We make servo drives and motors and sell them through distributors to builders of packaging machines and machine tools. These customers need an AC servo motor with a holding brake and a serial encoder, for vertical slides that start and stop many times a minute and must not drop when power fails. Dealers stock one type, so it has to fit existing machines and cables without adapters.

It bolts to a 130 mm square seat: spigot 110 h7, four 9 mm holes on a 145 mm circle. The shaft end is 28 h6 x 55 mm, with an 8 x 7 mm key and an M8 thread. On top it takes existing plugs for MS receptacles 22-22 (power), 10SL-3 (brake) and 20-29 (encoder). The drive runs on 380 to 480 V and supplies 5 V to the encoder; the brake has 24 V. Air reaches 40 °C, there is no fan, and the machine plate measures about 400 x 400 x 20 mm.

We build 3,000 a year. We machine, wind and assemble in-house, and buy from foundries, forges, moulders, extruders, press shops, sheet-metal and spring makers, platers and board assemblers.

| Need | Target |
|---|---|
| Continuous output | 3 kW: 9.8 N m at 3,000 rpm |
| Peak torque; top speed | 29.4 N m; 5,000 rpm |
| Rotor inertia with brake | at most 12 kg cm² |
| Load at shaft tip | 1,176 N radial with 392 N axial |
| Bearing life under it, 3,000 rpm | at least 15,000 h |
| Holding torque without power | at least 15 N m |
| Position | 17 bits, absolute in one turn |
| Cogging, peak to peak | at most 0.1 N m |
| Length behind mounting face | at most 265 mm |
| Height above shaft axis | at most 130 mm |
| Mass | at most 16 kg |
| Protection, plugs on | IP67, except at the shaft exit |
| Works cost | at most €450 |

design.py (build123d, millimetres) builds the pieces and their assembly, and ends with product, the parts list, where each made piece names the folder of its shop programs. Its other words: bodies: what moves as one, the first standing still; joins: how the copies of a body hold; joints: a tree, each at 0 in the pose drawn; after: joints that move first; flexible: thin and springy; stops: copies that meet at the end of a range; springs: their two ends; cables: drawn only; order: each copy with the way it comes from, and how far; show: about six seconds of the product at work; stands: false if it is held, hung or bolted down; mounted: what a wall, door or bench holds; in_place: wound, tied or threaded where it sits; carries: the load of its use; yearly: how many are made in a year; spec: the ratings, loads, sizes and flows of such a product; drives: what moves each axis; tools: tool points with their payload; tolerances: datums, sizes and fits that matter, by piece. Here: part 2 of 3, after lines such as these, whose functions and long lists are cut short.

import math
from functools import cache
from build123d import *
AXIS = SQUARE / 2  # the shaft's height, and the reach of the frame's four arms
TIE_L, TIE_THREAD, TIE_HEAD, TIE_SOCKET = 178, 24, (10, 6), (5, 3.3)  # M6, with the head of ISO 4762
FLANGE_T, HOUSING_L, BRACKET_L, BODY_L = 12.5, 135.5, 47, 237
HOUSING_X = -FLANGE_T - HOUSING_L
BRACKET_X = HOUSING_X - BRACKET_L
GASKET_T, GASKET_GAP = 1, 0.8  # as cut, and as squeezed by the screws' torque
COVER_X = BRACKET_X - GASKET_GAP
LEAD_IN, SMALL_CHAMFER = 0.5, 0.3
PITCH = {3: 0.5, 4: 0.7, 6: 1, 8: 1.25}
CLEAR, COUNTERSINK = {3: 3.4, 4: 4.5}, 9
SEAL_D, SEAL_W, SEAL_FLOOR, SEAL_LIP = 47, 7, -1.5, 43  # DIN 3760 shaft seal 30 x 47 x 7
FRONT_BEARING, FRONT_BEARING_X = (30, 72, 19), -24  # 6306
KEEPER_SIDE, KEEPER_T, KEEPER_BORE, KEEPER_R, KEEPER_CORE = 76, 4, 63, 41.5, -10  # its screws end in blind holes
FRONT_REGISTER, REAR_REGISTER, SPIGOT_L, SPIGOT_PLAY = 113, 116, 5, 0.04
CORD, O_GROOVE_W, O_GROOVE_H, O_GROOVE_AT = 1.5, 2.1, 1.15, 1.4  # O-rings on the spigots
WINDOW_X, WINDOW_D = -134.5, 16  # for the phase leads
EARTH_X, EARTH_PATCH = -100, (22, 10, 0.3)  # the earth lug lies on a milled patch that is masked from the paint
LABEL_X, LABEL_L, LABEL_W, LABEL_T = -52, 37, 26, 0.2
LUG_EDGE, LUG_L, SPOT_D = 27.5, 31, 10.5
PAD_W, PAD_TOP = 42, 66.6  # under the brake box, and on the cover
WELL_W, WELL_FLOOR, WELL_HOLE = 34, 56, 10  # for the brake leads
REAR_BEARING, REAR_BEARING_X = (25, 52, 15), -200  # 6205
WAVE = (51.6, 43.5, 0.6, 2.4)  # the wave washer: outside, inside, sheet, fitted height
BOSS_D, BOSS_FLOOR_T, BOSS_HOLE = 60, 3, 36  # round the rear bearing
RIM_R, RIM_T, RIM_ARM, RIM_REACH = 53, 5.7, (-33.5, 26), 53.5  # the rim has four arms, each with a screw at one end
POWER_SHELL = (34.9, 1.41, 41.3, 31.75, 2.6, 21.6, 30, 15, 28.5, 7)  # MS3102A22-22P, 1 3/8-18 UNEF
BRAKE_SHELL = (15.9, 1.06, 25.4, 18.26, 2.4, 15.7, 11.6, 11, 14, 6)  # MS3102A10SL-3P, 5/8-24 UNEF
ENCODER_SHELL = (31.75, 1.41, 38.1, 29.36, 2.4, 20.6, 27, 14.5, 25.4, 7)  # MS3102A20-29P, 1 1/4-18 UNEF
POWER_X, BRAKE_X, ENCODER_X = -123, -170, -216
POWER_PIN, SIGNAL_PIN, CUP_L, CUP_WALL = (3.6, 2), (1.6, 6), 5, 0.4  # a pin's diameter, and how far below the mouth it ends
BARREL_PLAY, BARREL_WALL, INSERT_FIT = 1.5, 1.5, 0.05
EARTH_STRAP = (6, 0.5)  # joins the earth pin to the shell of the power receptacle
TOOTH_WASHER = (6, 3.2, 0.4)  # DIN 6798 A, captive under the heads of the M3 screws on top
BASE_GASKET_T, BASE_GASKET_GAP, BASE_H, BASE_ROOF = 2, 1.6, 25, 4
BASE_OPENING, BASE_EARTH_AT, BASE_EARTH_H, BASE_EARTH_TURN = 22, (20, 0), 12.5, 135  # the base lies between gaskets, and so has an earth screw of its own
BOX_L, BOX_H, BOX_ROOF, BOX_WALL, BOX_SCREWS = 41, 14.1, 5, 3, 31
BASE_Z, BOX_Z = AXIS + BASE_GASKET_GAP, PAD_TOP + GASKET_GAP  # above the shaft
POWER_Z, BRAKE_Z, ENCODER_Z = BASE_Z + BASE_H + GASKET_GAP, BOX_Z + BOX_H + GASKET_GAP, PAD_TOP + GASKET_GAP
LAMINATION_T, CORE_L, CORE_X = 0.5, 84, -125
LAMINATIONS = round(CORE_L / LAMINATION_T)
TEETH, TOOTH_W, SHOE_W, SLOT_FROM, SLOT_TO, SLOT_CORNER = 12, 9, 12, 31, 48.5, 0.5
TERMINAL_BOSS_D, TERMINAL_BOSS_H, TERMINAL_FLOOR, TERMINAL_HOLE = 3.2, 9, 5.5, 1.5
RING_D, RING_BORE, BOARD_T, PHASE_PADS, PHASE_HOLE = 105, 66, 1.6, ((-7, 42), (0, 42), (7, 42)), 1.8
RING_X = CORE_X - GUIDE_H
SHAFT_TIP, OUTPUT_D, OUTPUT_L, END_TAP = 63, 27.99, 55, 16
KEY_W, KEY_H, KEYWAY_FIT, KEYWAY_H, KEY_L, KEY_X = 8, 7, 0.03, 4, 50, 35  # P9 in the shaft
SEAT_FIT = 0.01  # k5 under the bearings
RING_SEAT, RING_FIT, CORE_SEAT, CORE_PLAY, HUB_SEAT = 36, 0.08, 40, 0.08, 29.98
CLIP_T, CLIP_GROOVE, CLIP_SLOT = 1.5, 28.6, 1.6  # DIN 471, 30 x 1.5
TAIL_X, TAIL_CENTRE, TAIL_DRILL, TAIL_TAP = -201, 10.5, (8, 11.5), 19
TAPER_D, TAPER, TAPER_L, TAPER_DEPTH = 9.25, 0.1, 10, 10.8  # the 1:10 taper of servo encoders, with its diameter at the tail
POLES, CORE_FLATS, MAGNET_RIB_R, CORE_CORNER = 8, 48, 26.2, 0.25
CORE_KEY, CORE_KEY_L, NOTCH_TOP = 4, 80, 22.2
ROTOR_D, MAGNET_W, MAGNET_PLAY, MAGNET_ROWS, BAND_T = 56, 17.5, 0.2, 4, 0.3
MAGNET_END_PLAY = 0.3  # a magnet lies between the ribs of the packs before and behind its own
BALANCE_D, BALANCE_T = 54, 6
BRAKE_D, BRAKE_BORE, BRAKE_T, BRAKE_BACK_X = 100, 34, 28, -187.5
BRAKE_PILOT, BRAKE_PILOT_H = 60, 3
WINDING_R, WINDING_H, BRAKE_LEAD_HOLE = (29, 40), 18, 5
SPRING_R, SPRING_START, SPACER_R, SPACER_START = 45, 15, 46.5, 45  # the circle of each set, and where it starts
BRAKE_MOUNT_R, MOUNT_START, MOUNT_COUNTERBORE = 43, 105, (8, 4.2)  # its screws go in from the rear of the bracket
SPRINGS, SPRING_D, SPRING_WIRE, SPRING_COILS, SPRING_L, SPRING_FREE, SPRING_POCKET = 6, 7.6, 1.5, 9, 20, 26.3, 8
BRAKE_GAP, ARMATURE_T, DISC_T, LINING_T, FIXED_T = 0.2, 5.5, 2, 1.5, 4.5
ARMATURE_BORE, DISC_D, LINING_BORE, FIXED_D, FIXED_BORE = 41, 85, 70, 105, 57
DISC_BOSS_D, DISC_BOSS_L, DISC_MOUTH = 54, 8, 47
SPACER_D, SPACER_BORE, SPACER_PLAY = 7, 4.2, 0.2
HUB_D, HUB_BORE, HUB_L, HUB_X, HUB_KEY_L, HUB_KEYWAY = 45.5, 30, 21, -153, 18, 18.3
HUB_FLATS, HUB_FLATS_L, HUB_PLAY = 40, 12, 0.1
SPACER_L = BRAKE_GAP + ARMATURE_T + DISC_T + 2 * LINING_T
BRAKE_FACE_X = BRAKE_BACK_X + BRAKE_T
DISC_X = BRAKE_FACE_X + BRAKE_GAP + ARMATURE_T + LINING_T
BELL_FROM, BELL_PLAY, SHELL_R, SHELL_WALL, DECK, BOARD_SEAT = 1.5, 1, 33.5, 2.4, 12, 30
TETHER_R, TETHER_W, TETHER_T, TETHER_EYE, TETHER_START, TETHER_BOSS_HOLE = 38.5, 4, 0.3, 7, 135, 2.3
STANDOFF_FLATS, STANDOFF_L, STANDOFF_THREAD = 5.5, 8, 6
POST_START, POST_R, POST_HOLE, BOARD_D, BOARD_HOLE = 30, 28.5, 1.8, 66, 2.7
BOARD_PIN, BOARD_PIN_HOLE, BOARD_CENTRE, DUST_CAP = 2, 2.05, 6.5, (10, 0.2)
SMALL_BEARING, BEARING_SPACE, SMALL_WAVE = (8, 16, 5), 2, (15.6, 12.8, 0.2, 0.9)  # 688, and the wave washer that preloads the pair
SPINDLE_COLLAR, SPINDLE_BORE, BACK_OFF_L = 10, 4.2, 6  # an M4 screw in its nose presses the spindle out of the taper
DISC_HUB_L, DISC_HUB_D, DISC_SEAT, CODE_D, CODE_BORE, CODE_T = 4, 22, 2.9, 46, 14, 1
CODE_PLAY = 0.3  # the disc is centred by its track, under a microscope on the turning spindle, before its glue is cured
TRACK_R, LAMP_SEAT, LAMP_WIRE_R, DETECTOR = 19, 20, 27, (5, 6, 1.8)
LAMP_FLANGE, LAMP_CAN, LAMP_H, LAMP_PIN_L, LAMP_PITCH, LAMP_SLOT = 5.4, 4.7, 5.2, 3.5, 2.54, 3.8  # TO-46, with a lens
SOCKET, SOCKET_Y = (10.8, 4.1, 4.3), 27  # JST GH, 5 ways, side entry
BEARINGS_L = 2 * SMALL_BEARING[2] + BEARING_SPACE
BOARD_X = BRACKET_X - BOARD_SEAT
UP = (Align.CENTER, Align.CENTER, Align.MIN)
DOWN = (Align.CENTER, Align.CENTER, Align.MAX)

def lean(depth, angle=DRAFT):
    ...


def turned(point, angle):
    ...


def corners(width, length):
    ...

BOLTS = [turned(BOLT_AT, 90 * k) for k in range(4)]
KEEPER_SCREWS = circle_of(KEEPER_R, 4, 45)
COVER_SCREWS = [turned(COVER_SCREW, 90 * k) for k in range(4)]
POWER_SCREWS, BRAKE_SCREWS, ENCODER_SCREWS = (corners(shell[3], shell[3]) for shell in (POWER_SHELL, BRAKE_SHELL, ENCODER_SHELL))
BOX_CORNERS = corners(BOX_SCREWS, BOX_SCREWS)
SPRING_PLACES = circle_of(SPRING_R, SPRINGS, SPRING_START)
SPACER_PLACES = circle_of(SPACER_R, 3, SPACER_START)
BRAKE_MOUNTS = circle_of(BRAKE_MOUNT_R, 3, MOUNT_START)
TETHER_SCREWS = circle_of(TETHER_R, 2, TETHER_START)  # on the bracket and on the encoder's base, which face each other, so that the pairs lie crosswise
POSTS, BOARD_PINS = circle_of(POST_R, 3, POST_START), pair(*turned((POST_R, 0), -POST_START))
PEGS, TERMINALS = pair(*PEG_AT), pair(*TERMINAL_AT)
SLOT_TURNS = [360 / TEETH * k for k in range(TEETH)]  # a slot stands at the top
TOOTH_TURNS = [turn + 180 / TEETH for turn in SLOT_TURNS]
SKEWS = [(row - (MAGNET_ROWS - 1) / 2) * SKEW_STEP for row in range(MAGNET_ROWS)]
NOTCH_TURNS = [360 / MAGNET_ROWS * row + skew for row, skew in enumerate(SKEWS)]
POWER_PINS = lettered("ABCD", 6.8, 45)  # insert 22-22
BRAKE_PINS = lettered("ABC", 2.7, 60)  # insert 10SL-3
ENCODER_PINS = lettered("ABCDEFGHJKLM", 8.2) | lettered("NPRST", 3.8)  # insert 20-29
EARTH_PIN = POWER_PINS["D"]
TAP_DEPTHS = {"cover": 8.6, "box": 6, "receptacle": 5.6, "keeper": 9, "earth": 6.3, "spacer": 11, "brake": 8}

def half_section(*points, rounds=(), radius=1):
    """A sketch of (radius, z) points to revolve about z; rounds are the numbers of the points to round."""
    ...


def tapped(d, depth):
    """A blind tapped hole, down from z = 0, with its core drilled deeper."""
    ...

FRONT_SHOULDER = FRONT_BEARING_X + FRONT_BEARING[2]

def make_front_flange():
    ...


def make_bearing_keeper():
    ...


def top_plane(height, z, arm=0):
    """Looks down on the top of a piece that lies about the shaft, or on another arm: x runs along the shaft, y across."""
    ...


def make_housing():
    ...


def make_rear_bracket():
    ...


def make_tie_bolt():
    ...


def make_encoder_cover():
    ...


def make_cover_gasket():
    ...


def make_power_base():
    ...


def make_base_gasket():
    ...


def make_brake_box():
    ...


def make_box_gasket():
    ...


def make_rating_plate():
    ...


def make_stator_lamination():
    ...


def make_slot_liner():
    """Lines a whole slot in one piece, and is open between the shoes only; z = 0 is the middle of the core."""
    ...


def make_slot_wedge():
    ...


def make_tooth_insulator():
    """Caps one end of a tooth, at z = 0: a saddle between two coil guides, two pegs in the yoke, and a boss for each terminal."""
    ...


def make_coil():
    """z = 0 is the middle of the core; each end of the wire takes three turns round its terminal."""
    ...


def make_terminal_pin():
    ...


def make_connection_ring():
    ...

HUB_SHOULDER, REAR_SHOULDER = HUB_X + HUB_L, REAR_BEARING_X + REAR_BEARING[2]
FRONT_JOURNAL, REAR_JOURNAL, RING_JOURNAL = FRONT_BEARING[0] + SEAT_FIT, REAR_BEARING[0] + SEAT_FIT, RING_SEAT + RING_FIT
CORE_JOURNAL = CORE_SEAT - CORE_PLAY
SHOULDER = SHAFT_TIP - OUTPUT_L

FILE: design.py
SHAFT_FRONT = [(OUTPUT_D / 2 - 1, SHAFT_TIP), (OUTPUT_D / 2, SHAFT_TIP - 1), (OUTPUT_D / 2, SHOULDER), (OUTPUT_D / 2 + 0.45, SHOULDER), (FRONT_JOURNAL / 2, SHOULDER - 1.5),
               (FRONT_JOURNAL / 2, FRONT_BEARING_X), (RING_JOURNAL / 2 - LEAD_IN, FRONT_BEARING_X), (RING_JOURNAL / 2, FRONT_BEARING_X - LEAD_IN),
               (RING_JOURNAL / 2, CORE_X + CORE_L), (CORE_JOURNAL / 2, CORE_X + CORE_L)]
SHAFT_REAR = [(REAR_JOURNAL / 2 - 0.7, TAIL_X), (REAR_JOURNAL / 2, TAIL_X + 1), (REAR_JOURNAL / 2, REAR_SHOULDER), (HUB_SEAT / 2 - LEAD_IN, REAR_SHOULDER),
              (HUB_SEAT / 2, REAR_SHOULDER + LEAD_IN), (HUB_SEAT / 2, HUB_SHOULDER), (RING_JOURNAL / 2 - LEAD_IN, HUB_SHOULDER), (RING_JOURNAL / 2, HUB_SHOULDER + LEAD_IN),
              (RING_JOURNAL / 2, CORE_X), (CORE_JOURNAL / 2 - LEAD_IN, CORE_X), (CORE_JOURNAL / 2, CORE_X + LEAD_IN)]
CLIP_GROOVES = (FRONT_SHOULDER, HUB_X - CLIP_SLOT)  # the rear edge of each
KEYWAYS = ((KEY_X, KEY_L, KEY_W - KEYWAY_FIT, OUTPUT_D / 2 - KEYWAY_H), (HUB_X + HUB_L / 2, HUB_KEY_L, KEY_W - KEYWAY_FIT, HUB_SEAT / 2 - KEYWAY_H),
           (CORE_X + CORE_L / 2, CORE_KEY_L, CORE_KEY - KEYWAY_FIT, (CORE_SEAT - CORE_KEY) / 2))  # middle, length, width, floor


def taper_radius(depth):
    """At a depth below the shaft's tail."""
    return (TAPER_D - TAPER * depth) / 2


def make_shaft():
    drill, floor = TAIL_DRILL[0] / 2, TAIL_X + TAIL_DRILL[1]
    with BuildPart() as shaft:
        revolve(half_section((0, SHAFT_TIP), *SHAFT_FRONT, *SHAFT_REAR[::-1], (taper_radius(0), TAIL_X), (taper_radius(TAPER_DEPTH), TAIL_X + TAPER_DEPTH),
                             (drill, TAIL_X + TAPER_DEPTH), (drill, floor), (0, floor + lean(drill, 20))), Axis.Z)
        for z in CLIP_GROOVES:
            revolve(half_section((CLIP_GROOVE / 2, z), (CORE_SEAT, z), (CORE_SEAT, z + CLIP_SLOT), (CLIP_GROOVE / 2, z + CLIP_SLOT)), Axis.Z, mode=Mode.SUBTRACT)
        with Locations((0, 0, SHAFT_TIP)):
            add(tapped(8, END_TAP), mode=Mode.SUBTRACT)
            Cone(3, 5, lean(2, 60), align=DOWN, mode=Mode.SUBTRACT)
        for middle, length, width, floor in KEYWAYS:
            with BuildSketch(top_plane(floor, middle)):
                SlotOverall(length, width)
            extrude(amount=10, mode=Mode.SUBTRACT)
        with Locations(Pos(0, 0, TAIL_X) * Rot(180, 0, 0)):  # the encoder's screw, and the centre at the taper's mouth
            add(tapped(3, TAIL_TAP), mode=Mode.SUBTRACT)
            Cone(TAIL_CENTRE / 2 - 2, TAIL_CENTRE / 2, lean(2, 60), align=DOWN, mode=Mode.SUBTRACT)
    return shaft.part


def make_rotor_lamination():
    """Ribs between the seats locate the magnets. Each row of magnets has a notch of its own, and its pack lies with that notch on the key."""
    with BuildPart() as lamination:
        with BuildSketch() as outline:
            Circle(MAGNET_RIB_R)
            with PolarLocations(CORE_FLATS / 2, POLES):
                Rectangle(ROTOR_D - CORE_FLATS, MAGNET_W + MAGNET_PLAY, align=(Align.MIN, Align.CENTER), mode=Mode.SUBTRACT)
            Circle(CORE_SEAT / 2, mode=Mode.SUBTRACT)
            with Locations(*[Rot(0, 0, turn) for turn in NOTCH_TURNS]):
                Rectangle(CORE_KEY + CORE_PLAY, NOTCH_TOP, align=(Align.CENTER, Align.MIN), mode=Mode.SUBTRACT)
            fillet(outline.vertices(), CORE_CORNER)
        extrude(amount=LAMINATION_T)
    return lamination.part


def make_magnet():
    with BuildPart() as magnet:
        with BuildSketch() as section:
            with Locations((0, CORE_FLATS / 2)):
                Rectangle(MAGNET_W, 10, align=(Align.CENTER, Align.MIN))
            Circle(ROTOR_D / 2, mode=Mode.INTERSECT)
            chamfer(section.vertices().group_by(Axis.Y)[0], SMALL_CHAMFER)
        extrude(amount=CORE_L / MAGNET_ROWS - MAGNET_END_PLAY)
    return magnet.part


def make_tube(outside, bore, length):
    with BuildPart() as tube:
        Cylinder(outside / 2, length, align=UP)
        Hole(bore / 2)
    return tube.part


def make_balance_ring():
    with BuildPart() as ring:
        add(make_tube(BALANCE_D, RING_SEAT, BALANCE_T))
        chamfer(ring.edges().filter_by(GeomType.CIRCLE), LEAD_IN)
    return ring.part


# ---------------------------------------------------------------- Brake; z = 0 is each piece's rear face

POCKET_DEPTH = SPRING_L - BRAKE_GAP
BODY_PILOT = BRAKE_PILOT + 0.06
BODY_PILOT_H = BRAKE_PILOT_H + 0.3
LEAD_HOLE_Z = BRAKE_X - BRAKE_BACK_X


def make_brake_body():
    r, bore, pilot, floor = BRAKE_D / 2, BRAKE_BORE / 2, BODY_PILOT / 2, BRAKE_T - WINDING_H
    with BuildPart() as body:
        revolve(half_section((pilot + LEAD_IN, 0), (r - LEAD_IN, 0), (r, LEAD_IN), (r, BRAKE_T), (WINDING_R[1], BRAKE_T), (WINDING_R[1], floor), (WINDING_R[0], floor),
                             (WINDING_R[0], BRAKE_T), (bore, BRAKE_T), (bore, BODY_PILOT_H), (pilot, BODY_PILOT_H), (pilot, LEAD_IN)), Axis.Z)
        with Locations((0, 0, BRAKE_T)):
            with Locations(*SPRING_PLACES):
                Cylinder(SPRING_POCKET / 2, POCKET_DEPTH, align=DOWN, mode=Mode.SUBTRACT)
            with Locations(*SPACER_PLACES):
                add(tapped(4, TAP_DEPTHS["spacer"]), mode=Mode.SUBTRACT)
        with Locations(*[Pos(x, y) * Rot(180, 0, 0) for x, y in BRAKE_MOUNTS]):
            add(tapped(4, TAP_DEPTHS["brake"]), mode=Mode.SUBTRACT)
        with Locations(top_plane(r, LEAD_HOLE_Z)):
            Cylinder(BRAKE_LEAD_HOLE / 2, 13, align=DOWN, mode=Mode.SUBTRACT)
    return body.part


def make_brake_coil():
    with BuildPart() as coil:
        revolve(half_section((WINDING_R[0] + 0.1, 0), (WINDING_R[1] - 0.1, 0), (WINDING_R[1] - 0.1, WINDING_H - 0.5), (WINDING_R[0] + 0.1, WINDING_H - 0.5)), Axis.Z)
    return coil.part


def make_brake_armature():
    with BuildPart() as armature:
        with BuildSketch() as outline:
            Circle(BRAKE_D / 2)
            with PolarLocations(SPACER_R + 5, 3, SPACER_START):  # it slides on the spacers
                SlotCenterToCenter(10, SPACER_D + SPACER_PLAY, mode=Mode.SUBTRACT)
            fillet([v for v in outline.vertices() if math.hypot(v.X, v.Y) > BRAKE_D / 2 - 0.01 and abs(v.Y) > 0.01], 0.8)
            Circle(ARMATURE_BORE / 2, mode=Mode.SUBTRACT)
        extrude(amount=ARMATURE_T)
    return armature.part


def make_brake_plate():
    with BuildPart() as plate:
        add(make_tube(FIXED_D, FIXED_BORE, FIXED_T))
        with Locations(*[(x, y, FIXED_T) for x, y in SPACER_PLACES]):
            CounterSinkHole(CLEAR[4] / 2, COUNTERSINK / 2, counter_sink_angle=90)
    return plate.part


def make_brake_spacer():
    with BuildPart() as spacer:
        add(make_tube(SPACER_D, SPACER_BORE, SPACER_L))
        chamfer(spacer.edges().filter_by(GeomType.CIRCLE).sort_by(SortBy.RADIUS)[-2:], SMALL_CHAMFER)
    return spacer.part


def make_brake_spring():
    return make_tube(SPRING_D, SPRING_D - 2 * SPRING_WIRE, SPRING_L)


DISC_FLATS = HUB_FLATS + HUB_PLAY
DISC_OUTLINE = [(DISC_BOSS_D / 2 - LEAD_IN, DISC_BOSS_L), (DISC_BOSS_D / 2, DISC_BOSS_L - LEAD_IN), (DISC_BOSS_D / 2, DISC_T), (DISC_D / 2, DISC_T), (DISC_D / 2, 0)]
DISC_FUNNEL = [(DISC_MOUTH / 2, DISC_BOSS_L), (HUB_FLATS / 2 - 0.1, DISC_BOSS_L - (DISC_MOUTH - HUB_FLATS) / 2 - 0.1)]  # leads it on to the hub


def make_brake_disc():
    """A web for the linings, on a boss that slides on the hub's flats."""
    with BuildPart() as disc:
        revolve(half_section(*DISC_FUNNEL[::-1], *DISC_OUTLINE, (DISC_FUNNEL[1][0], 0)), Axis.Z)
        with BuildSketch():
            RegularPolygon(DISC_FLATS / 2, 6, major_radius=False)
        extrude(amount=DISC_BOSS_L, mode=Mode.SUBTRACT)
    return disc.part


def make_brake_lining(stock=0):
    with BuildPart() as lining:
        Cylinder(DISC_D / 2, LINING_T + stock, align=UP)
        Hole(LINING_BORE / 2)
    return lining.part


def make_brake_hub():
    r, bore = HUB_D / 2, HUB_BORE / 2
    with BuildPart() as hub:
        revolve(half_section((bore + SMALL_CHAMFER, 0), (r - LEAD_IN, 0), (r, LEAD_IN), (r, HUB_L - LEAD_IN), (r - LEAD_IN, HUB_L), (bore + LEAD_IN, HUB_L),
                             (bore, HUB_L - LEAD_IN), (bore, SMALL_CHAMFER)), Axis.Z)
        with BuildSketch():
            Circle(HUB_D)
            RegularPolygon(HUB_FLATS / 2, 6, major_radius=False, mode=Mode.SUBTRACT)
        extrude(amount=HUB_FLATS_L, mode=Mode.SUBTRACT)
        Box(HUB_KEYWAY, KEY_W, HUB_L, align=(Align.MIN, Align.CENTER, Align.MIN), mode=Mode.SUBTRACT)
    return hub.part


# ---------------------------------------------------------------- Encoder; z runs rearward, from the bracket's rear face for the base

LAMP_AT = (TRACK_R, 0)
SMALL_SEAT, SMALL_LIP = SMALL_BEARING[1] + 0.02, 13.4  # the front outer ring is bonded, the rear one slides
LIP_FROM, LIP_TO = DECK + SMALL_BEARING[2], DECK + BEARINGS_L - SMALL_BEARING[2] - SMALL_WAVE[3]
BELL_R = BOSS_D / 2 + BELL_PLAY


def make_encoder_base(stock=0):
    """Rides on the spindle, carries lamp and board, and shuts the disc in: its deck is closed toward the brake. The seats are moulded with stock."""
    seat, lip, hub = SMALL_SEAT / 2 - stock, SMALL_LIP / 2, SMALL_SEAT / 2 + SHELL_WALL
    floor, tube_end, rim = DECK + SHELL_WALL, DECK + BEARINGS_L, SHELL_R - lean(BOARD_SEAT - BELL_FROM, 0.8)
    with BuildPart() as base:
        revolve(half_section((BELL_R + LEAD_IN, BELL_FROM), (SHELL_R, BELL_FROM), (rim, BOARD_SEAT), (rim - 2, BOARD_SEAT), (rim - 2.3, floor),
                             (hub + 0.2, floor), (hub, tube_end), (seat + SMALL_CHAMFER, tube_end), (seat, tube_end - SMALL_CHAMFER), (seat, LIP_TO),
                             (lip, LIP_TO), (lip, LIP_FROM), (seat, LIP_FROM), (seat, DECK + SMALL_CHAMFER), (seat + SMALL_CHAMFER, DECK),
                             (BELL_R - 0.12, DECK), (BELL_R, BELL_FROM + LEAD_IN), rounds=(4, 5, 15), radius=0.8), Axis.Z)
        with BuildSketch(Plane.XY.offset(BELL_FROM)), PolarLocations(TETHER_R, 2, TETHER_START):  # bosses for the tether
            Circle(TETHER_EYE / 2)
            Rectangle(TETHER_R - SHELL_R + 1, 3, align=(Align.MAX, Align.CENTER))
        extrude(amount=STANDOFF_L - BELL_FROM, taper=0.8)
        with Locations(*TETHER_SCREWS):
            Hole(TETHER_BOSS_HOLE / 2)
        with BuildSketch(Plane.XY.offset(floor - 1)):  # posts for the board's screws, and ribs for the pins that locate it
            with PolarLocations(POST_R + 0.5, 3, POST_START):
                SlotCenterToCenter(1, 6)
            with Locations(*[Rot(0, 0, math.degrees(math.atan2(y, x))) * Pos(POST_R + 1.2, 0) for x, y in BOARD_PINS]):
                SlotCenterToCenter(2.4, BOARD_PIN + 1)
        extrude(amount=BOARD_SEAT - floor + 1, taper=0.8)
        with Locations(*[(x, y, BOARD_SEAT) for x, y in BOARD_PINS]):
            Cylinder(BOARD_PIN / 2, BOARD_T, align=UP)
            with Locations((0, 0, BOARD_T)):
                Cone(BOARD_PIN / 2, BOARD_PIN / 2 - LEAD_IN, 2 * LEAD_IN, align=UP)
        with Locations(*[(x, y, DECK) for x, y in POSTS]):
            Cone(1.6, 1.4, BOARD_SEAT - DECK - 5.5, align=UP, mode=Mode.SUBTRACT)
        with Locations(*POSTS):
            Hole(POST_HOLE / 2)
        with Locations((*LAMP_AT, floor)):  # the lamp's tube, slit for its wires
            Cone(4.2, 4, LAMP_SEAT + 2.5 - floor, align=UP)
        with Locations((*LAMP_AT, LAMP_SEAT)):
            Cylinder(LAMP_FLANGE / 2 + 0.05, LAMP_H, align=UP, mode=Mode.SUBTRACT)
        with BuildSketch(Plane.XY.offset(floor)), Locations(LAMP_AT), Locations((2.5, 0)):
            SlotCenterToCenter(5, LAMP_SLOT)
        extrude(amount=tube_end - floor, taper=-0.8, mode=Mode.SUBTRACT)
    return base.part


def make_encoder_tether():
    """A flat spring: stiff about the axis, soft along it. Two eyes are screwed to the encoder's base, and the two between them to the bracket."""
    with BuildPart() as tether:
        with BuildSketch() as outline:
            Circle(TETHER_R + TETHER_W / 2)
            Circle(TETHER_R - TETHER_W / 2, mode=Mode.SUBTRACT)
            with PolarLocations(TETHER_R, 4, TETHER_START):
                Circle(TETHER_EYE / 2)
            fillet([v for v in outline.vertices() if abs(v.Y) > 0.01 and abs(abs(math.hypot(v.X, v.Y) - TETHER_R) - TETHER_W / 2) < 0.01], 2)
            with PolarLocations(TETHER_R, 4, TETHER_START):
                Circle(CLEAR[3] / 2, mode=Mode.SUBTRACT)
        extrude(amount=TETHER_T)
    return tether.part


SPINDLE_X = TAIL_X + TAPER_L
SPINDLE_SHOULDER, SPINDLE_NECK = SPINDLE_X - BRACKET_X + DECK, TAPER_L + 1
SPINDLE_D, SPINDLE_L = SMALL_BEARING[0] + SEAT_FIT / 2, SPINDLE_SHOULDER + BEARINGS_L + DISC_HUB_L
SPINDLE_REAR = [(SPINDLE_D / 2 - SMALL_CHAMFER, SPINDLE_L), (SPINDLE_D / 2, SPINDLE_L - LEAD_IN), (SPINDLE_D / 2, SPINDLE_SHOULDER), (SPINDLE_COLLAR / 2, SPINDLE_SHOULDER)]
SPINDLE_NOSE = [(taper_radius(TAPER_L) - SMALL_CHAMFER, 0), *[(taper_radius(TAPER_L - z), z) for z in (LEAD_IN, SPINDLE_NECK)], (SPINDLE_COLLAR / 2, SPINDLE_NECK + 2 * LEAD_IN)]
DISC_HUB_BORE, DISC_HUB_NOSE, DISC_SPIGOT = SMALL_BEARING[0] + 0.04, 0.7, CODE_BORE - CODE_PLAY
DISC_HUB_OUTLINE = [(DISC_SPIGOT / 2 - SMALL_CHAMFER, DISC_HUB_L), (DISC_SPIGOT / 2, DISC_HUB_L - SMALL_CHAMFER), (DISC_SPIGOT / 2, DISC_SEAT), (DISC_HUB_D / 2, DISC_SEAT), (DISC_HUB_D / 2, DISC_HUB_NOSE)]


def make_encoder_spindle():
    """z = 0 is the small end of its taper."""
    with BuildPart() as spindle:
        revolve(half_section((SPINDLE_BORE / 2, SPINDLE_L), *SPINDLE_REAR, *SPINDLE_NOSE[::-1], (4 / 2, 0), (4 / 2, BACK_OFF_L), (SPINDLE_BORE / 2, BACK_OFF_L)), Axis.Z)
    return spindle.part


def make_disc_hub():
    bore, nose = DISC_HUB_BORE / 2, SPINDLE_COLLAR / 2
    with BuildPart() as hub:
        revolve(half_section((bore, DISC_HUB_L), *DISC_HUB_OUTLINE, (nose, DISC_HUB_NOSE), (nose, 0), (bore + SMALL_CHAMFER, 0), (bore, SMALL_CHAMFER)), Axis.Z)
    return hub.part


LAMP_PADS, LAMP_HOLE = [(LAMP_WIRE_R, side * LAMP_PITCH / 2) for side in (1, -1)], 0.8


def make_encoder_board():
    with BuildPart() as board:
        with BuildSketch():
            Circle(BOARD_D / 2)
            for places, d in ((POSTS, BOARD_HOLE), (BOARD_PINS, BOARD_PIN_HOLE), (LAMP_PADS, LAMP_HOLE), ([(0, 0)], BOARD_CENTRE)):
                with Locations(*places):
                    Circle(d / 2, mode=Mode.SUBTRACT)
        extrude(amount=BOARD_T)
    return board.part


def make_photodetector():
    with BuildPart() as chip:
        Box(*DETECTOR, align=DOWN)
    return chip.part


def make_encoder_lamp():
    flange, can = LAMP_FLANGE / 2, LAMP_CAN / 2
    with BuildPart() as lamp:
        revolve(half_section((0, 0), (flange, 0), (flange, 0.4), (can, 0.4), (can, LAMP_H), (0, LAMP_H), rounds=(4,), radius=1.6), Axis.Z)
        with Locations((0, LAMP_PITCH / 2), (0, -LAMP_PITCH / 2)):
            Cylinder(0.45 / 2, LAMP_PIN_L, align=DOWN)
    return lamp.part


def make_dust_cap():
    with BuildPart() as cap:
        Cylinder(DUST_CAP[0] / 2, DUST_CAP[1], align=UP)
    return cap.part


def plug_outline(grip):
    with BuildSketch() as outline:
        Rectangle(7.5 + grip, 2.2 + grip)
        with Locations((2, 1.1)):  # the key
            Rectangle(1, 1.2)
    return Plane.XZ * Pos(0, SOCKET[2] / 2 - 0.2) * outline.sketch


def make_board_socket():
    with BuildPart() as socket:
        Box(*SOCKET, align=UP)
        extrude(Pos(0, SOCKET[1] / 2) * plug_outline(0), 3, dir=(0, -1, 0), mode=Mode.SUBTRACT)
    return socket.part


def make_board_plug():
    with BuildPart() as plug:
        extrude(Pos(0, SOCKET[1] / 2 - 3) * plug_outline(0.04), 5.7, dir=(0, 1, 0))
    return plug.part


# ---------------------------------------------------------------- Bought parts


def make_receptacle(shell):
    """z = 0 is the underside of its flange."""
    thread, pitch, side, screws, flange, height, bore, depth, barrel, length = shell
    r, root = thread / 2, thread / 2 - 0.6 * pitch
    turns = int((height - flange - 3) / pitch)
    crests = [point for k in range(turns) for point in ((root, flange + 0.8 + k * pitch), (r, flange + 0.8 + (k + 0.45) * pitch), (r, flange + 0.8 + (k + 0.55) * pitch))]
    with BuildPart() as receptacle:
        with BuildSketch():
            RectangleRounded(side, side, 3.5)
            with Locations(*corners(screws, screws)):
                Circle(1.6, mode=Mode.SUBTRACT)
        extrude(amount=flange)
        revolve(half_section((0, -length), (barrel / 2, -length), (barrel / 2, 1), (root, 1), *crests, (root, flange + 0.8 + turns * pitch), (root, height - 0.3), (root - 0.3, height),
                             (bore / 2, height), (bore / 2, height - depth), (0, height - depth)), Axis.Z)
        with Locations((0, bore / 2, height - 0.5)):  # the polarising key
            Box(1.6, 2, depth - 0.5, align=DOWN)
        Hole(barrel / 2 - BARREL_WALL)
    return receptacle.part


def make_insert(shell, pins, pin):
    """The neoprene insulator that holds a receptacle's pins."""
    height, _, depth, barrel, length = shell[5:]
    with BuildPart() as insert:
        with BuildSketch(Plane.XY.offset(-length)):
            Circle(barrel / 2 - BARREL_WALL + INSERT_FIT)
            with Locations(*pins.values()):
                Circle((pin[0] - INSERT_FIT) / 2, mode=Mode.SUBTRACT)
        extrude(amount=length + height - depth)
    return insert.part


def make_contact(shell, pin):
    d, tip, length = pin[0], shell[5] - pin[1], shell[9]
    cup = d / 2 + CUP_WALL
    with BuildPart() as contact:
        revolve(half_section((0, tip), (d / 2, tip), (d / 2, -length), (cup, -length), (cup, -length - CUP_L), (0, -length - CUP_L), rounds=(1,), radius=0.45 * d), Axis.Z)
    return contact.part


def make_earth_strap():
    """Lies on the end of the power receptacle's barrel, at z = 0, round the earth pin's cup."""
    (width, thick), pin, barrel = EARTH_STRAP, EARTH_PIN, POWER_SHELL[8] / 2
    with BuildPart() as strap:
        with BuildSketch():
            SlotCenterPoint((2 * pin[0], 2 * pin[1]), pin, width)
            Circle(barrel, mode=Mode.INTERSECT)
            with Locations(pin):
                Circle(POWER_PIN[0] / 2 + CUP_WALL, mode=Mode.SUBTRACT)
        extrude(amount=-thick)
    return strap.part


def make_flange_gasket(shell):
    with BuildPart() as gasket:
        with BuildSketch():
            RectangleRounded(shell[2], shell[2], 3.5)
            Circle(shell[8] / 2 + 0.3, mode=Mode.SUBTRACT)
            with Locations(*corners(shell[3], shell[3])):
                Circle(1.6, mode=Mode.SUBTRACT)
        extrude(amount=GASKET_T)
    return gasket.part


def make_inner_ring(bore, outside, width):
    with BuildPart() as ring:
        add(make_tube(bore + 0.32 * (outside - bore), bore, width))
        chamfer(ring.edges().filter_by(GeomType.CIRCLE).sort_by(SortBy.RADIUS)[:2], 0.3)
    return ring.part


def make_outer_ring(bore, outside, width):
    with BuildPart() as ring:
        add(make_tube(outside, bore + 0.32 * (outside - bore) + 0.1, width))
        chamfer(ring.edges().filter_by(GeomType.CIRCLE).sort_by(SortBy.RADIUS)[-2:], 0.3)
    return ring.part


def make_cap_screw(d, length):
    head, key = {3: (5.5, 2.5), 4: (7, 3)}[d]
    with BuildPart() as screw:
        revolve(half_section((0, -length), (0.4 * d, -length), (d / 2, 0.12 * d - length), (d / 2, 0), (head / 2, 0), (head / 2, 0.9 * d), (0.45 * head, d), (0, d)), Axis.Z)
        with BuildSketch(Plane.XY.offset(d)):
            RegularPolygon(key / 2, 6, major_radius=False)
        extrude(amount=-0.55 * d, mode=Mode.SUBTRACT)
    return screw.part


def make_sunk_screw(length):
    with BuildPart() as screw:
        revolve(half_section((0, -length), (1.6, -length), (2, 0.4 - length), (2, -2.48), (4.48, 0), (0, 0)), Axis.Z)
        with BuildSketch():
            RegularPolygon(1.25, 6, major_radius=False)
        extrude(amount=-1.8, mode=Mode.SUBTRACT)
    return screw.part


def make_pan_screw(d, length):
    head, high, point = {2.2: (4.2, 1.8, 1.76), 2.9: (5.5, 2.4, 2.32), 3: (5.6, 2.4, 0.36), 4: (8, 3.1, 0.48)}[d]
    with BuildPart() as screw:
        revolve(half_section((0, -length), (max(d / 2 - point, 0.2), -length), (d / 2, point - length), (d / 2, 0), (head / 2, 0), (head / 2, high), (0, high), rounds=(5,), radius=0.55 * high), Axis.Z)
        with BuildSketch(Plane.XY.offset(high)):
            Rectangle(0.5 * head, 0.12 * head)
            Rectangle(0.12 * head, 0.5 * head)
        extrude(amount=-0.55 * high, mode=Mode.SUBTRACT)
    return screw.part


LOCK_WASHER, EARTH_WASHER = (9.9, 1.6), (7, 1.2)  # DIN 7980, M6 and M4: outside, and the side of the square section


def make_lock_washer(outside, side):
    with BuildPart() as washer:
        add(make_tube(outside, outside - 2 * side, side))
        with Locations(Location((outside / 2, 0, side / 2), (30, 0, 0))):
            Box(outside / 2, 0.3, 4 * side, mode=Mode.SUBTRACT)
    return washer.part


def make_tooth_washer():
    outside, bore, thick = TOOTH_WASHER
    with BuildPart() as washer:
        add(make_tube(outside, bore, thick))
        with PolarLocations(outside / 2, 9):
            Box(1.4, 0.3, 2 * thick, rotation=(0, 0, 20), mode=Mode.SUBTRACT)
    return washer.part


def make_standoff():
    r, pitch = 3 / 2, PITCH[3]
    with BuildPart() as standoff:
        Cylinder(0.59 * STANDOFF_FLATS, STANDOFF_L, align=UP)
        chamfer(standoff.edges().filter_by(GeomType.CIRCLE), 0.08 * STANDOFF_FLATS)
        with BuildSketch():
            RegularPolygon(STANDOFF_FLATS / 2, 6, major_radius=False, rotation=30)
        extrude(amount=STANDOFF_L, mode=Mode.INTERSECT)
        with Locations((0, 0, STANDOFF_L)):
            Cylinder(r, STANDOFF_THREAD, align=DOWN, mode=Mode.SUBTRACT)
        Cylinder(r - 0.65 * pitch, 1.5 * pitch, align=DOWN)  # the stud's undercut
        with Locations((0, 0, -1.5 * pitch)):
            Cylinder(r, STANDOFF_THREAD - 1.5 * pitch, align=DOWN)
        chamfer(standoff.edges().group_by(Axis.Z)[0], 0.6 * pitch)
    return standoff.part


def make_key(length, width=KEY_W, height=KEY_H):
    with BuildPart() as key:
        with BuildSketch():
            SlotOverall(length, width)
        extrude(amount=height)
        chamfer(key.faces().sort_by(Axis.Z)[0].edges() + key.faces().sort_by(Axis.Z)[-1].edges(), 0.3)
    return key.part


def make_circlip():
    inner, lug, across = CLIP_GROOVE / 2, 5, 4.1
    with BuildPart() as ring:
        with BuildSketch() as flat:
            with Locations((0, 0.7)):
                Circle(inner + 2.8)
            with Locations((-across, -0.6 * inner), (across, -0.6 * inner)):
                Rectangle(4, inner + lug, align=(Align.CENTER, Align.MAX))
            Circle(inner + lug, mode=Mode.INTERSECT)
            Circle(inner, mode=Mode.SUBTRACT)
            Rectangle(4.2, inner + 2 * lug, align=(Align.CENTER, Align.MAX), mode=Mode.SUBTRACT)
            fillet(flat.vertices(), 0.5)
            with Locations((-across, -inner - 2.5), (across, -inner - 2.5)):
                Circle(1, mode=Mode.SUBTRACT)
        extrude(amount=CLIP_T)
    return ring.part


def make_wave_washer(outside, inside, sheet, height):
    wave = (height - sheet) / 2
    rims = [Edge.make_spline([(*turned((d / 2, 0), a), wave + wave * math.cos(math.radians(3 * a))) for a in range(0, 360, 10)], periodic=True) for d in (inside, outside)]
    with BuildPart() as washer:
        extrude(Face.make_surface_from_curves(*rims), amount=sheet, dir=(0, 0, 1))
    return washer.part


def make_shaft_seal():
    """z = 0 is the air side."""
    r, room = FRONT_BEARING[0] / 2, (SEAL_D - FRONT_BEARING[0]) / 2
    case = [(0.93, 0), (1, 0.1), (1, 0.9), (0.93, 1), (0.76, 1), (0.72, 0.95), (0.72, 0.28)]
    lips = [(0.3, 0.28), (0.25, 0.42), (0.3, 0.56), (0.41, 0.62), (0.41, 0.72), (0.36, 0.88), (0.3, 0.95), (0.23, 0.95), (0, 0.72), (0.205, 0.28), (0.21, 0.18), (0, 0.1), (0, 0.04), (0.22, 0)]
    with BuildPart() as seal:
        revolve(half_section(*[(r + a * room, b * SEAL_W) for a, b in case], *[(r + a * SEAL_W, b * SEAL_W) for a, b in lips]), Axis.Z)
    return seal.part


def make_o_ring(register):
    with BuildPart() as ring:
        Torus((register - O_GROOVE_H) / 2, CORD / 2)
    return ring.part


def make_lead_bush(hole, length):
    """z = 0 is the underside of its collar."""
    r, bore = hole / 2 + 0.1, hole / 2 - 2
    with BuildPart() as bush:
        revolve(half_section((bore, 1.5), (r + 1.4, 1.5), (r + 1.4, 0), (r, 0), (r, 1 - length), (r - 0.8, -length), (bore, -length), rounds=(0, 1, 6), radius=0.6), Axis.Z)
    return bush.part


LUG_PALM_T, LUG_REACH, LUG_TUBE = 1.6, 14, 4.2


def make_earth_lug():
    with BuildPart() as lug:
        with BuildSketch():
            Circle(4)
            with Locations((2, 0)):
                Rectangle(4.2, 8)
            Circle(2.15, mode=Mode.SUBTRACT)
        extrude(amount=LUG_PALM_T)
        for x, wide, high, corner in ((4, 8, LUG_PALM_T, 0.3), (7, LUG_TUBE, LUG_TUBE, 2)):
            with BuildSketch(Plane.YZ.offset(x)), Locations((0, high / 2)):
                RectangleRounded(wide, high, corner)
        loft()
        with BuildSketch(Plane.YZ.offset(7)), Locations((0, LUG_TUBE / 2)):
            Circle(LUG_TUBE / 2)
            Circle(1.3, mode=Mode.SUBTRACT)
        extrude(amount=LUG_REACH - 7)
    return lug.part

# ---------------------------------------------------------------- Places


def about(x, at=(0, 0), turn=0):
    """On the shaft's axis at x, or beside it, with the piece's z toward the shaft end."""
    return Pos(x, at[0], AXIS + at[1]) * Plane.YZ.location * Rot(0, 0, turn)


def rearward(x, at=(0, 0), turn=0):
    """The same, with the piece's z toward the rear."""
    return about(x, at, turn) * Rot(0, 180, 0)


def on_top(x, height, at=(0, 0)):
    return Pos(x + at[0], at[1], AXIS + height)


SQUEEZE = (GASKET_T - GASKET_GAP) / 2
KEY_TURN = -90
O_RING_AT = O_GROOVE_AT + O_GROOVE_W / 2
CORE_MIDDLE = CORE_X + CORE_L / 2
MAGNET_PLACES = [(CORE_X + row * CORE_L / MAGNET_ROWS + MAGNET_END_PLAY / 2, 360 * k / POLES - skew) for row, skew in enumerate(SKEWS) for k in range(POLES)]  # x and turn
EARTH_Z = AXIS - EARTH_PATCH[2]
EARTH_PLACES = [on_top(EARTH_X, EARTH_Z) * Rot(0, 0, 180), on_top(POWER_X, BASE_Z + BASE_EARTH_H, BASE_EARTH_AT) * Rot(0, 0, BASE_EARTH_TURN) * Rot(180, 0, 0)]
BASE_SEATS = [on_top(POWER_X, POWER_Z + POWER_SHELL[4], at) for at in POWER_SCREWS]
BOX_SEATS = [on_top(BRAKE_X, BOX_Z + BOX_H, at) for at in BOX_CORNERS]
RECEPTACLE_SEATS = [on_top(x, z + shell[4], at) for x, z, shell, places in ((BRAKE_X, BRAKE_Z, BRAKE_SHELL, BRAKE_SCREWS), (ENCODER_X, ENCODER_Z, ENCODER_SHELL, ENCODER_SCREWS)) for at in places]
ON_WASHER = Pos(0, 0, TOOTH_WASHER[2])

if __name__ == "__main__":
    stator_lamination, rotor_lamination, liner, insulator, coil, magnet = make_stator_lamination(), make_rotor_lamination(), make_slot_liner(), make_tooth_insulator(), make_coil(), make_magnet()
    balance_ring, circlip, lining, spring, spacer = make_balance_ring(), make_circlip(), make_brake_lining(), make_brake_spring(), make_brake_spacer()
    tie_bolt, lock_washer, keeper_screw, cover_screw, brake_screw = make_tie_bolt(), make_lock_washer(*LOCK_WASHER), make_sunk_screw(12), make_cap_screw(4, 14), make_cap_screw(4, 10)
    wedge, terminal_pin, earth_lug, earth_washer, earth_screw = make_slot_wedge(), make_terminal_pin(), make_earth_lug(), make_lock_washer(*EARTH_WASHER), make_pan_screw(4, 8)
    tooth_washer, standoff, encoder_screw, tether_screw = make_tooth_washer(), make_standoff(), make_pan_screw(3, 6), make_pan_screw(2.9, 6.5)
    plate_screw, base_screw, box_screw, short_screw, board_screw = make_sunk_screw(25), make_pan_screw(3, 35), make_pan_screw(3, 20), make_pan_screw(3, 8), make_pan_screw(2.2, 6.5)
    power_contact, brake_contact, encoder_contact = make_contact(POWER_SHELL, POWER_PIN), make_contact(BRAKE_SHELL, SIGNAL_PIN), make_contact(ENCODER_SHELL, SIGNAL_PIN)
    small_inner, small_outer = make_inner_ring(*SMALL_BEARING), make_outer_ring(*SMALL_BEARING)
    small_places = [rearward(BRACKET_X - DECK - k * (SMALL_BEARING[2] + BEARING_SPACE)) for k in range(2)]
    encoder, board, disc_hub = rearward(BRACKET_X), rearward(BOARD_X), rearward(BRACKET_X - DECK - BEARINGS_L)
    assembly = Compound(children=[
        about(0) * make_front_flange(),  # Front flange-1
        about(HOUSING_X) * make_housing(),  # Housing-1
        about(HOUSING_X) * make_rear_bracket(),  # Rear bracket-1
        about(COVER_X) * make_encoder_cover(),  # Encoder cover-1
        about(COVER_X - SQUEEZE) * make_cover_gasket(),  # Cover gasket-1
        *[rearward(COVER_X - RIM_T, at) * cover_screw for at in COVER_SCREWS],  # Cover screw
        *[rearward(HOUSING_X - LUG_L, at) * lock_washer for at in BOLTS],  # Lock washer
        *[rearward(HOUSING_X - LUG_L - LOCK_WASHER[1], at) * tie_bolt for at in BOLTS],  # Tie bolt
        about(-FLANGE_T - O_RING_AT) * make_o_ring(FRONT_REGISTER),  # Front O-ring-1
        about(HOUSING_X + O_RING_AT) * make_o_ring(REAR_REGISTER),  # Rear O-ring-1
        on_top(LABEL_X, AXIS) * make_rating_plate(),  # Rating plate-1
        *[about(CORE_X + k * LAMINATION_T, turn=TOOTH_TURNS[0]) * stator_lamination for k in range(LAMINATIONS)],  # Stator lamination
        *[about(CORE_MIDDLE, turn=turn) * liner for turn in SLOT_TURNS],  # Slot liner
        *[about(CORE_MIDDLE, turn=turn) * wedge for turn in SLOT_TURNS],  # Slot wedge
        *[place * insulator for turn in TOOTH_TURNS for place in (about(CORE_X + CORE_L, turn=turn), rearward(CORE_X, turn=turn))],  # Tooth insulator
        *[rearward(CORE_X, turn=turn) * Pos(*at, TERMINAL_FLOOR) * terminal_pin for turn in TOOTH_TURNS for at in TERMINALS],  # Terminal pin
        *[about(CORE_MIDDLE, turn=turn) * coil for turn in TOOTH_TURNS],  # Coil
        rearward(RING_X) * make_connection_ring(),  # Connection ring-1
        about(0, turn=KEY_TURN) * make_shaft(),  # Shaft-1
        about(0, turn=KEY_TURN) * top_plane(KEYWAYS[0][3], KEYWAYS[0][0]).location * make_key(KEY_L),  # Output key-1
        about(0, turn=KEY_TURN) * top_plane(KEYWAYS[2][3], KEYWAYS[2][0]).location * make_key(CORE_KEY_L, CORE_KEY, CORE_KEY),  # Core key-1
        *[about(CORE_X + k * LAMINATION_T, turn=KEY_TURN - NOTCH_TURNS[k * MAGNET_ROWS // LAMINATIONS]) * rotor_lamination for k in range(LAMINATIONS)],  # Rotor lamination
        *[about(x, turn=turn) * magnet for x, turn in MAGNET_PLACES],  # Magnet
        about(CORE_X) * make_tube(ROTOR_D + 2 * BAND_T, ROTOR_D, CORE_L),  # Magnet band-1
        *[about(x) * balance_ring for x in (CORE_X + CORE_L, CORE_X - BALANCE_T)],  # Balance ring
        about(FRONT_BEARING_X) * make_inner_ring(*FRONT_BEARING),  # Front bearing inner-1
        about(FRONT_BEARING_X) * make_outer_ring(*FRONT_BEARING),  # Front bearing outer-1
        rearward(FRONT_BEARING_X) * make_bearing_keeper(),  # Bearing keeper-1
        *[rearward(FRONT_BEARING_X - KEEPER_T, at) * keeper_screw for at in KEEPER_SCREWS],  # Keeper screw
        *[about(x) * circlip for x in (FRONT_SHOULDER, HUB_X - CLIP_T)],  # Circlip
        rearward(SEAL_FLOOR + SEAL_W) * make_shaft_seal(),  # Shaft seal-1
        about(REAR_BEARING_X) * make_inner_ring(*REAR_BEARING),  # Rear bearing inner-1
        about(REAR_BEARING_X) * make_outer_ring(*REAR_BEARING),  # Rear bearing outer-1
        about(REAR_BEARING_X - WAVE[3]) * make_wave_washer(*WAVE),  # Wave washer-1
        about(BRAKE_BACK_X) * make_brake_body(),  # Brake body-1
        about(BRAKE_FACE_X - WINDING_H) * make_brake_coil(),  # Brake coil-1
        *[about(BRAKE_FACE_X - POCKET_DEPTH, at) * spring for at in SPRING_PLACES],  # Brake spring
        *[about(BRAKE_FACE_X, at) * spacer for at in SPACER_PLACES],  # Brake spacer
        about(BRAKE_FACE_X + BRAKE_GAP) * make_brake_armature(),  # Brake armature-1
        about(DISC_X) * make_brake_disc(),  # Brake disc-1
        *[place * lining for place in (rearward(DISC_X), about(DISC_X + DISC_T))],  # Brake lining
        about(BRAKE_FACE_X + SPACER_L) * make_brake_plate(),  # Brake plate-1
        *[about(BRAKE_FACE_X + SPACER_L + FIXED_T, at) * plate_screw for at in SPACER_PLACES],  # Plate screw
        *[rearward(BRACKET_X + MOUNT_COUNTERBORE[1], at) * brake_screw for at in BRAKE_MOUNTS],  # Brake screw
        about(HUB_X) * make_brake_hub(),  # Brake hub-1
        about(0, turn=KEY_TURN) * top_plane(KEYWAYS[1][3], KEYWAYS[1][0]).location * make_key(HUB_KEY_L),  # Hub key-1
        encoder * make_encoder_base(),  # Encoder base-1
        *[rearward(BRACKET_X, at) * standoff for at in TETHER_SCREWS],  # Encoder standoff
        encoder * Pos(0, 0, STANDOFF_L) * make_encoder_tether(),  # Encoder tether-1
        *[encoder * Pos(*at, STANDOFF_L + TETHER_T) * tether_screw for at in TETHER_SCREWS],  # Tether screw
        *[rearward(BRACKET_X - STANDOFF_L - TETHER_T, at) * encoder_screw for at in TETHER_SCREWS],  # Encoder screw
        rearward(SPINDLE_X) * make_encoder_spindle(),  # Encoder spindle-1
        rearward(SPINDLE_X - SPINDLE_L) * make_cap_screw(3, 40),  # Spindle screw-1
        encoder * Pos(0, 0, LIP_TO) * make_wave_washer(*SMALL_WAVE),  # Spindle wave washer-1
        *[place * small_inner for place in small_places],  # Spindle bearing inner
        *[place * small_outer for place in small_places],  # Spindle bearing outer
        disc_hub * make_disc_hub(),  # Disc hub-1
        disc_hub * Pos(0, 0, DISC_SEAT) * make_tube(CODE_D, CODE_BORE, CODE_T),  # Code disc-1
        encoder * Pos(*LAMP_AT, LAMP_SEAT) * make_encoder_lamp(),  # Encoder lamp-1
        board * make_encoder_board(),  # Encoder board-1
        board * Pos(*LAMP_AT) * make_photodetector(),  # Photodetector-1
        board * Pos(0, SOCKET_Y, BOARD_T) * make_board_socket(),  # Board socket-1
        board * Pos(0, SOCKET_Y, BOARD_T) * make_board_plug(),  # Board plug-1
        *[board * Pos(*at, BOARD_T) * board_screw for at in POSTS],  # Board screw
        board * Pos(0, 0, BOARD_T) * make_dust_cap(),  # Dust cap-1
        *[place * earth_lug for place in EARTH_PLACES],  # Earth lug
        *[place * Pos(0, 0, LUG_PALM_T) * earth_washer for place in EARTH_PLACES],  # Earth washer
        *[place * Pos(0, 0, LUG_PALM_T + EARTH_WASHER[1]) * earth_screw for place in EARTH_PLACES],  # Earth screw
        on_top(WINDOW_X, AXIS) * make_lead_bush(WINDOW_D, 8),  # Phase bush-1
        on_top(POWER_X, AXIS - (BASE_GASKET_T - BASE_GASKET_GAP) / 2) * make_base_gasket(),  # Base gasket-1
        on_top(POWER_X, BASE_Z) * make_power_base(),  # Power base-1
        on_top(POWER_X, POWER_Z - GASKET_GAP - SQUEEZE) * make_flange_gasket(POWER_SHELL),  # Power receptacle gasket-1
        on_top(POWER_X, POWER_Z) * make_receptacle(POWER_SHELL),  # Power receptacle-1
        on_top(POWER_X, POWER_Z) * make_insert(POWER_SHELL, POWER_PINS, POWER_PIN),  # Power insert-1
        *[on_top(POWER_X, POWER_Z, at) * power_contact for at in POWER_PINS.values()],  # Power contact
        on_top(POWER_X, POWER_Z - POWER_SHELL[9]) * make_earth_strap(),  # Power earth strap-1
        *[seat * ON_WASHER * base_screw for seat in BASE_SEATS],  # Base screw
        on_top(BRAKE_X, WELL_FLOOR) * make_lead_bush(WELL_HOLE, 4.5),  # Lead bush-1
        on_top(BRAKE_X, PAD_TOP - SQUEEZE) * make_box_gasket(),  # Box gasket-1
        on_top(BRAKE_X, BOX_Z) * make_brake_box(),  # Brake box-1
        *[seat * ON_WASHER * box_screw for seat in BOX_SEATS],  # Box screw
        on_top(BRAKE_X, BRAKE_Z - GASKET_GAP - SQUEEZE) * make_flange_gasket(BRAKE_SHELL),  # Brake receptacle gasket-1
        on_top(BRAKE_X, BRAKE_Z) * make_receptacle(BRAKE_SHELL),  # Brake receptacle-1
        on_top(BRAKE_X, BRAKE_Z) * make_insert(BRAKE_SHELL, BRAKE_PINS, SIGNAL_PIN),  # Brake insert-1
        *[on_top(BRAKE_X, BRAKE_Z, at) * brake_contact for at in BRAKE_PINS.values()],  # Brake contact
        on_top(ENCODER_X, PAD_TOP - SQUEEZE) * make_flange_gasket(ENCODER_SHELL),  # Encoder receptacle gasket-1
        on_top(ENCODER_X, ENCODER_Z) * make_receptacle(ENCODER_SHELL),  # Encoder receptacle-1
        on_top(ENCODER_X, ENCODER_Z) * make_insert(ENCODER_SHELL, ENCODER_PINS, SIGNAL_PIN),  # Encoder insert-1
        *[on_top(ENCODER_X, ENCODER_Z, at) * encoder_contact for at in ENCODER_PINS.values()],  # Encoder contact
        *[seat * ON_WASHER * short_screw for seat in RECEPTACLE_SEATS],  # Receptacle screw
        *[seat * tooth_washer for seat in BASE_SEATS + BOX_SEATS + RECEPTACLE_SEATS],  # Tooth washer
    ])


def copies(name, count):
    return [f"{name}-{k + 1}" for k in range(count)]


def made(folder, material, finish):
    return {"folder": folder, "material": material, "finish": finish}


def bought(name, material, finish, grams):
    return {"bought": name, "material": material, "finish": finish, "grams": grams}


def put(names, way, travel):
    return {"put": [names] if isinstance(names, str) else names, "from": list(way), "travel": travel}


def one_by_one(names, way, travel):
    return [put(name, way, travel) for name in names]


def wire(d, colour, *points):
    """Each point is x, y, the height above the shaft, and the way in which the wire runs there."""
    return {"d": d, "finish": f"{colour} plastic", "through": [["frame", [x, y, AXIS + z], list(way)] for x, y, z, way in points]}


def round_encoder(x, r, angle, way):
    """A wire's point beside the encoder, at an angle from the top; it runs on down (1), back up (-1), or toward the shaft end (0)."""
    return (x, *turned((0, r), -angle), (0, *turned((way, 0), -angle)) if way else FRONT)


def slack(first, origin, places, last):
    """A loose turn of wire between two points. Its places count from an origin; at each, it runs from the one before toward the next."""
    run = [first[:3], *[tuple(a + b for a, b in zip(origin, place)) for place in places], last[:3]]
    return [first, *[(*at, tuple(b - a for a, b in zip(before, after))) for before, at, after in zip(run, run[1:], run[2:])], last]


FRONT, REAR, ABOVE, BELOW, KEY_SIDE = (1, 0, 0), (-1, 0, 0), (0, 0, 1), (0, 0, -1), (0, 1, 0)
PAINT = "#17171a paint"
STATOR_STACK, ROTOR_STACK, MAGNETS = copies("Stator lamination", LAMINATIONS), copies("Rotor lamination", LAMINATIONS), copies("Magnet", POLES * MAGNET_ROWS)
LINERS, WEDGES, COILS = (copies(name, TEETH) for name in ("Slot liner", "Slot wedge", "Coil"))
INSULATORS, TERMINAL_PINS, TOOTH_WASHERS = copies("Tooth insulator", 2 * TEETH), copies("Terminal pin", 2 * TEETH), copies("Tooth washer", 16)
POWER_TYPE = "circular receptacle JL04HV-2E22-22PE, to MS3102A22-22P, 4 pins size 8, the earth pin bonded to the shell, 46 A, 500 V"
BRAKE_TYPE = "circular receptacle MS3102A10SL-3P, 3 pins size 16, 13 A"
ENCODER_TYPE = "circular receptacle MS3102A20-29P, 17 pins size 16, 13 A"
FRONT_TYPE = "deep-groove ball bearing 6306-2RS, 30 x 72 x 19"
POWER_CUPS, BRAKE_CUPS, ENCODER_CUPS = (z - shell[9] - CUP_L for z, shell in ((POWER_Z, POWER_SHELL), (BRAKE_Z, BRAKE_SHELL), (ENCODER_Z, ENCODER_SHELL)))
PHASE_WIRE, EARTH_WIRE, BRAKE_WIRE, SIGNAL_WIRE = 2.2, 2.6, 1.4, 1
PLUG_X, PLUG_TOP = BOARD_X - BOARD_T - SOCKET[2] / 2 + 0.2, SOCKET_Y + SOCKET[1] / 2 + 2.7
PHASE_X, BUSH_X, LOOP_X, LOOP_R = RING_X - BOARD_T - PHASE_WIRE / 2, WINDOW_X - 2.5, PLUG_X + 15, 39.5
BRAKE_LEADS_X = (BRAKE_X + 1.2, BRAKE_X - 1.2)
LAMP_PINS_X, LAMP_BEND = BRACKET_X - LAMP_SEAT + LAMP_PIN_L - 0.5, 4
EARTH_CUP = (POWER_X + EARTH_PIN[0], EARTH_PIN[1], POWER_CUPS, ABOVE)
LINK_WAY = (*turned((1, 0), BASE_EARTH_TURN), 0)
EARTH_ENDS = ((EARTH_X - LUG_REACH, 0, EARTH_Z + LUG_TUBE / 2, REAR),
              (POWER_X + BASE_EARTH_AT[0] + LUG_REACH * LINK_WAY[0], LUG_REACH * LINK_WAY[1], BASE_Z + BASE_EARTH_H - LUG_TUBE / 2, LINK_WAY))
# How the slack lies in the power base and under the brake box
IN_BASE, IN_WELL = (POWER_X, 0, BASE_Z), (BRAKE_X, 0, WELL_FLOOR)
PHASE_SLACK = ([(-14, 3, 2), (-12.5, 1, 10), (-10, -5, 16.5), (-4.5, -12.5, 16.5), (2, -13.5, 11.5), (5, -7, 6), (5, 1, 7)],
               [(-11, 2.5, 1), (-6.5, 8.5, 5), (-0.5, 14.5, 5), (7, 15.5, 3), (12.5, 11, 2), (13, 4, 3), (7.5, -3, 6.5)],
               [(-11.5, -6.5, 4.5), (-9.5, -11, 15.5), (-1.5, -17.5, 19), (6.5, -18.5, 16.5), (10, -15.5, 9.5), (6.5, -10, 4.5), (-1, -6, 6)])
EARTH_SLACK = ([(-3, 3, 1.5), (-12.5, -1, 5.5), (-13, -10, 10.5), (-2.5, -17.5, 15.5), (7.5, -19, 9), (10, -10, 3), (1, 2, 4)],
               [(0.5, 14, 11), (-7.5, 13.5, 14), (-14, 7.5, 18.5), (-18, -4, 18), (-18, -10, 9), (-11, -8, 2), (-5, 0, 4)])
BRAKE_SLACK = ([(5, -4, 9), (12, -1, 11), (14, 5, 6), (8, 8, 3), (2, 6, 7)],
               [(-5, 4, 9), (-12, 1, 11), (-14, -5, 6), (-8, -9, 3), (-1, -7, 7)])

product = {
    "name": "AC servo motor, 130 mm flange, 3 kW, with holding brake and 17-bit encoder",
    "yearly": 3000,
    "pieces": {
        "Front flange": {**made("front_flange", "aluminium A380", PAINT), "threads": [{"male": False, "d": 6, "pitch": 1, "from": [x, y, -FLANGE_T], "to": [x, y, 0]} for x, y in BOLTS]},
        "Housing": made("housing", "aluminium 6063-T6", PAINT),
        "Rear bracket": made("rear_bracket", "aluminium A380", PAINT),
        "Encoder cover": made("encoder_cover", "aluminium A380", PAINT),
        "Power base": made("power_base", "aluminium A380", PAINT),
        "Brake box": made("brake_box", "aluminium A380", PAINT),
        "Tie bolt": {**made("tie_bolt", "bolt steel 23MnB4", "blackened steel"), "threads": [{"male": True, "d": 6, "pitch": 1, "from": [0, 0, TIE_THREAD - TIE_L], "to": [0, 0, -TIE_L]}]},
        "Cover gasket": made("cover_gasket", "rubber NBR", "black rubber"),
        "Base gasket": made("base_gasket", "rubber NBR", "black rubber"),
        "Box gasket": made("box_gasket", "rubber NBR", "black rubber"),
        "Rating plate": made("rating_plate", "PET", "white plastic"),
        "Stator lamination": made("stator_lamination", "electrical steel M400-50A", "grey steel"),
        "Slot liner": made("slot_liner", "PET", "#e8e0c0 plastic"),  # PET film faced with aramid paper, class F
        "Slot wedge": made("slot_wedge", "PPS-GF40", "#d9cf9a plastic"),
        "Tooth insulator": made("tooth_insulator", "PPS-GF40", "#d9cf9a plastic"),
        "Connection ring": made("connection_ring", "FR4", "green plastic"),
        "Shaft": made("shaft", "steel C45", "bright steel"),
        "Rotor lamination": made("rotor_lamination", "electrical steel M400-50A", "grey steel"),
        "Balance ring": made("balance_ring", "brass C360", "brass"),
        "Bearing keeper": made("bearing_keeper", "mild steel S235", "zinc steel"),
        "Brake body": made("brake_body", "mild steel S235", "zinc steel"),
        "Brake spring": made("brake_spring", "spring steel", "bright steel"),
        "Brake spacer": made("brake_spacer", "stainless steel 303", "stainless steel"),
        "Brake armature": made("brake_armature", "mild steel S235", "blackened steel"),
        "Brake disc": made("brake_disc", "structural steel S355", "grey steel"),
        "Brake lining": made("brake_lining", "bakelite", "#5a4632 plastic"),  # a phenolic friction compound, faced to size once it is bonded to the disc
        "Brake plate": made("brake_plate", "mild steel S235", "blackened steel"),
        "Brake hub": made("brake_hub", "steel C45", "blackened steel"),
        "Encoder base": made("encoder_base", "PPS-GF40", "#4a4038 plastic"),
        "Encoder tether": made("encoder_tether", "stainless spring steel 301", "stainless steel"),
        "Encoder spindle": made("encoder_spindle", "stainless steel 303", "stainless steel"),
        "Disc hub": made("disc_hub", "aluminium 6061-T6", "aluminium"),
        "Encoder board": made("encoder_board", "FR4", "green plastic"),
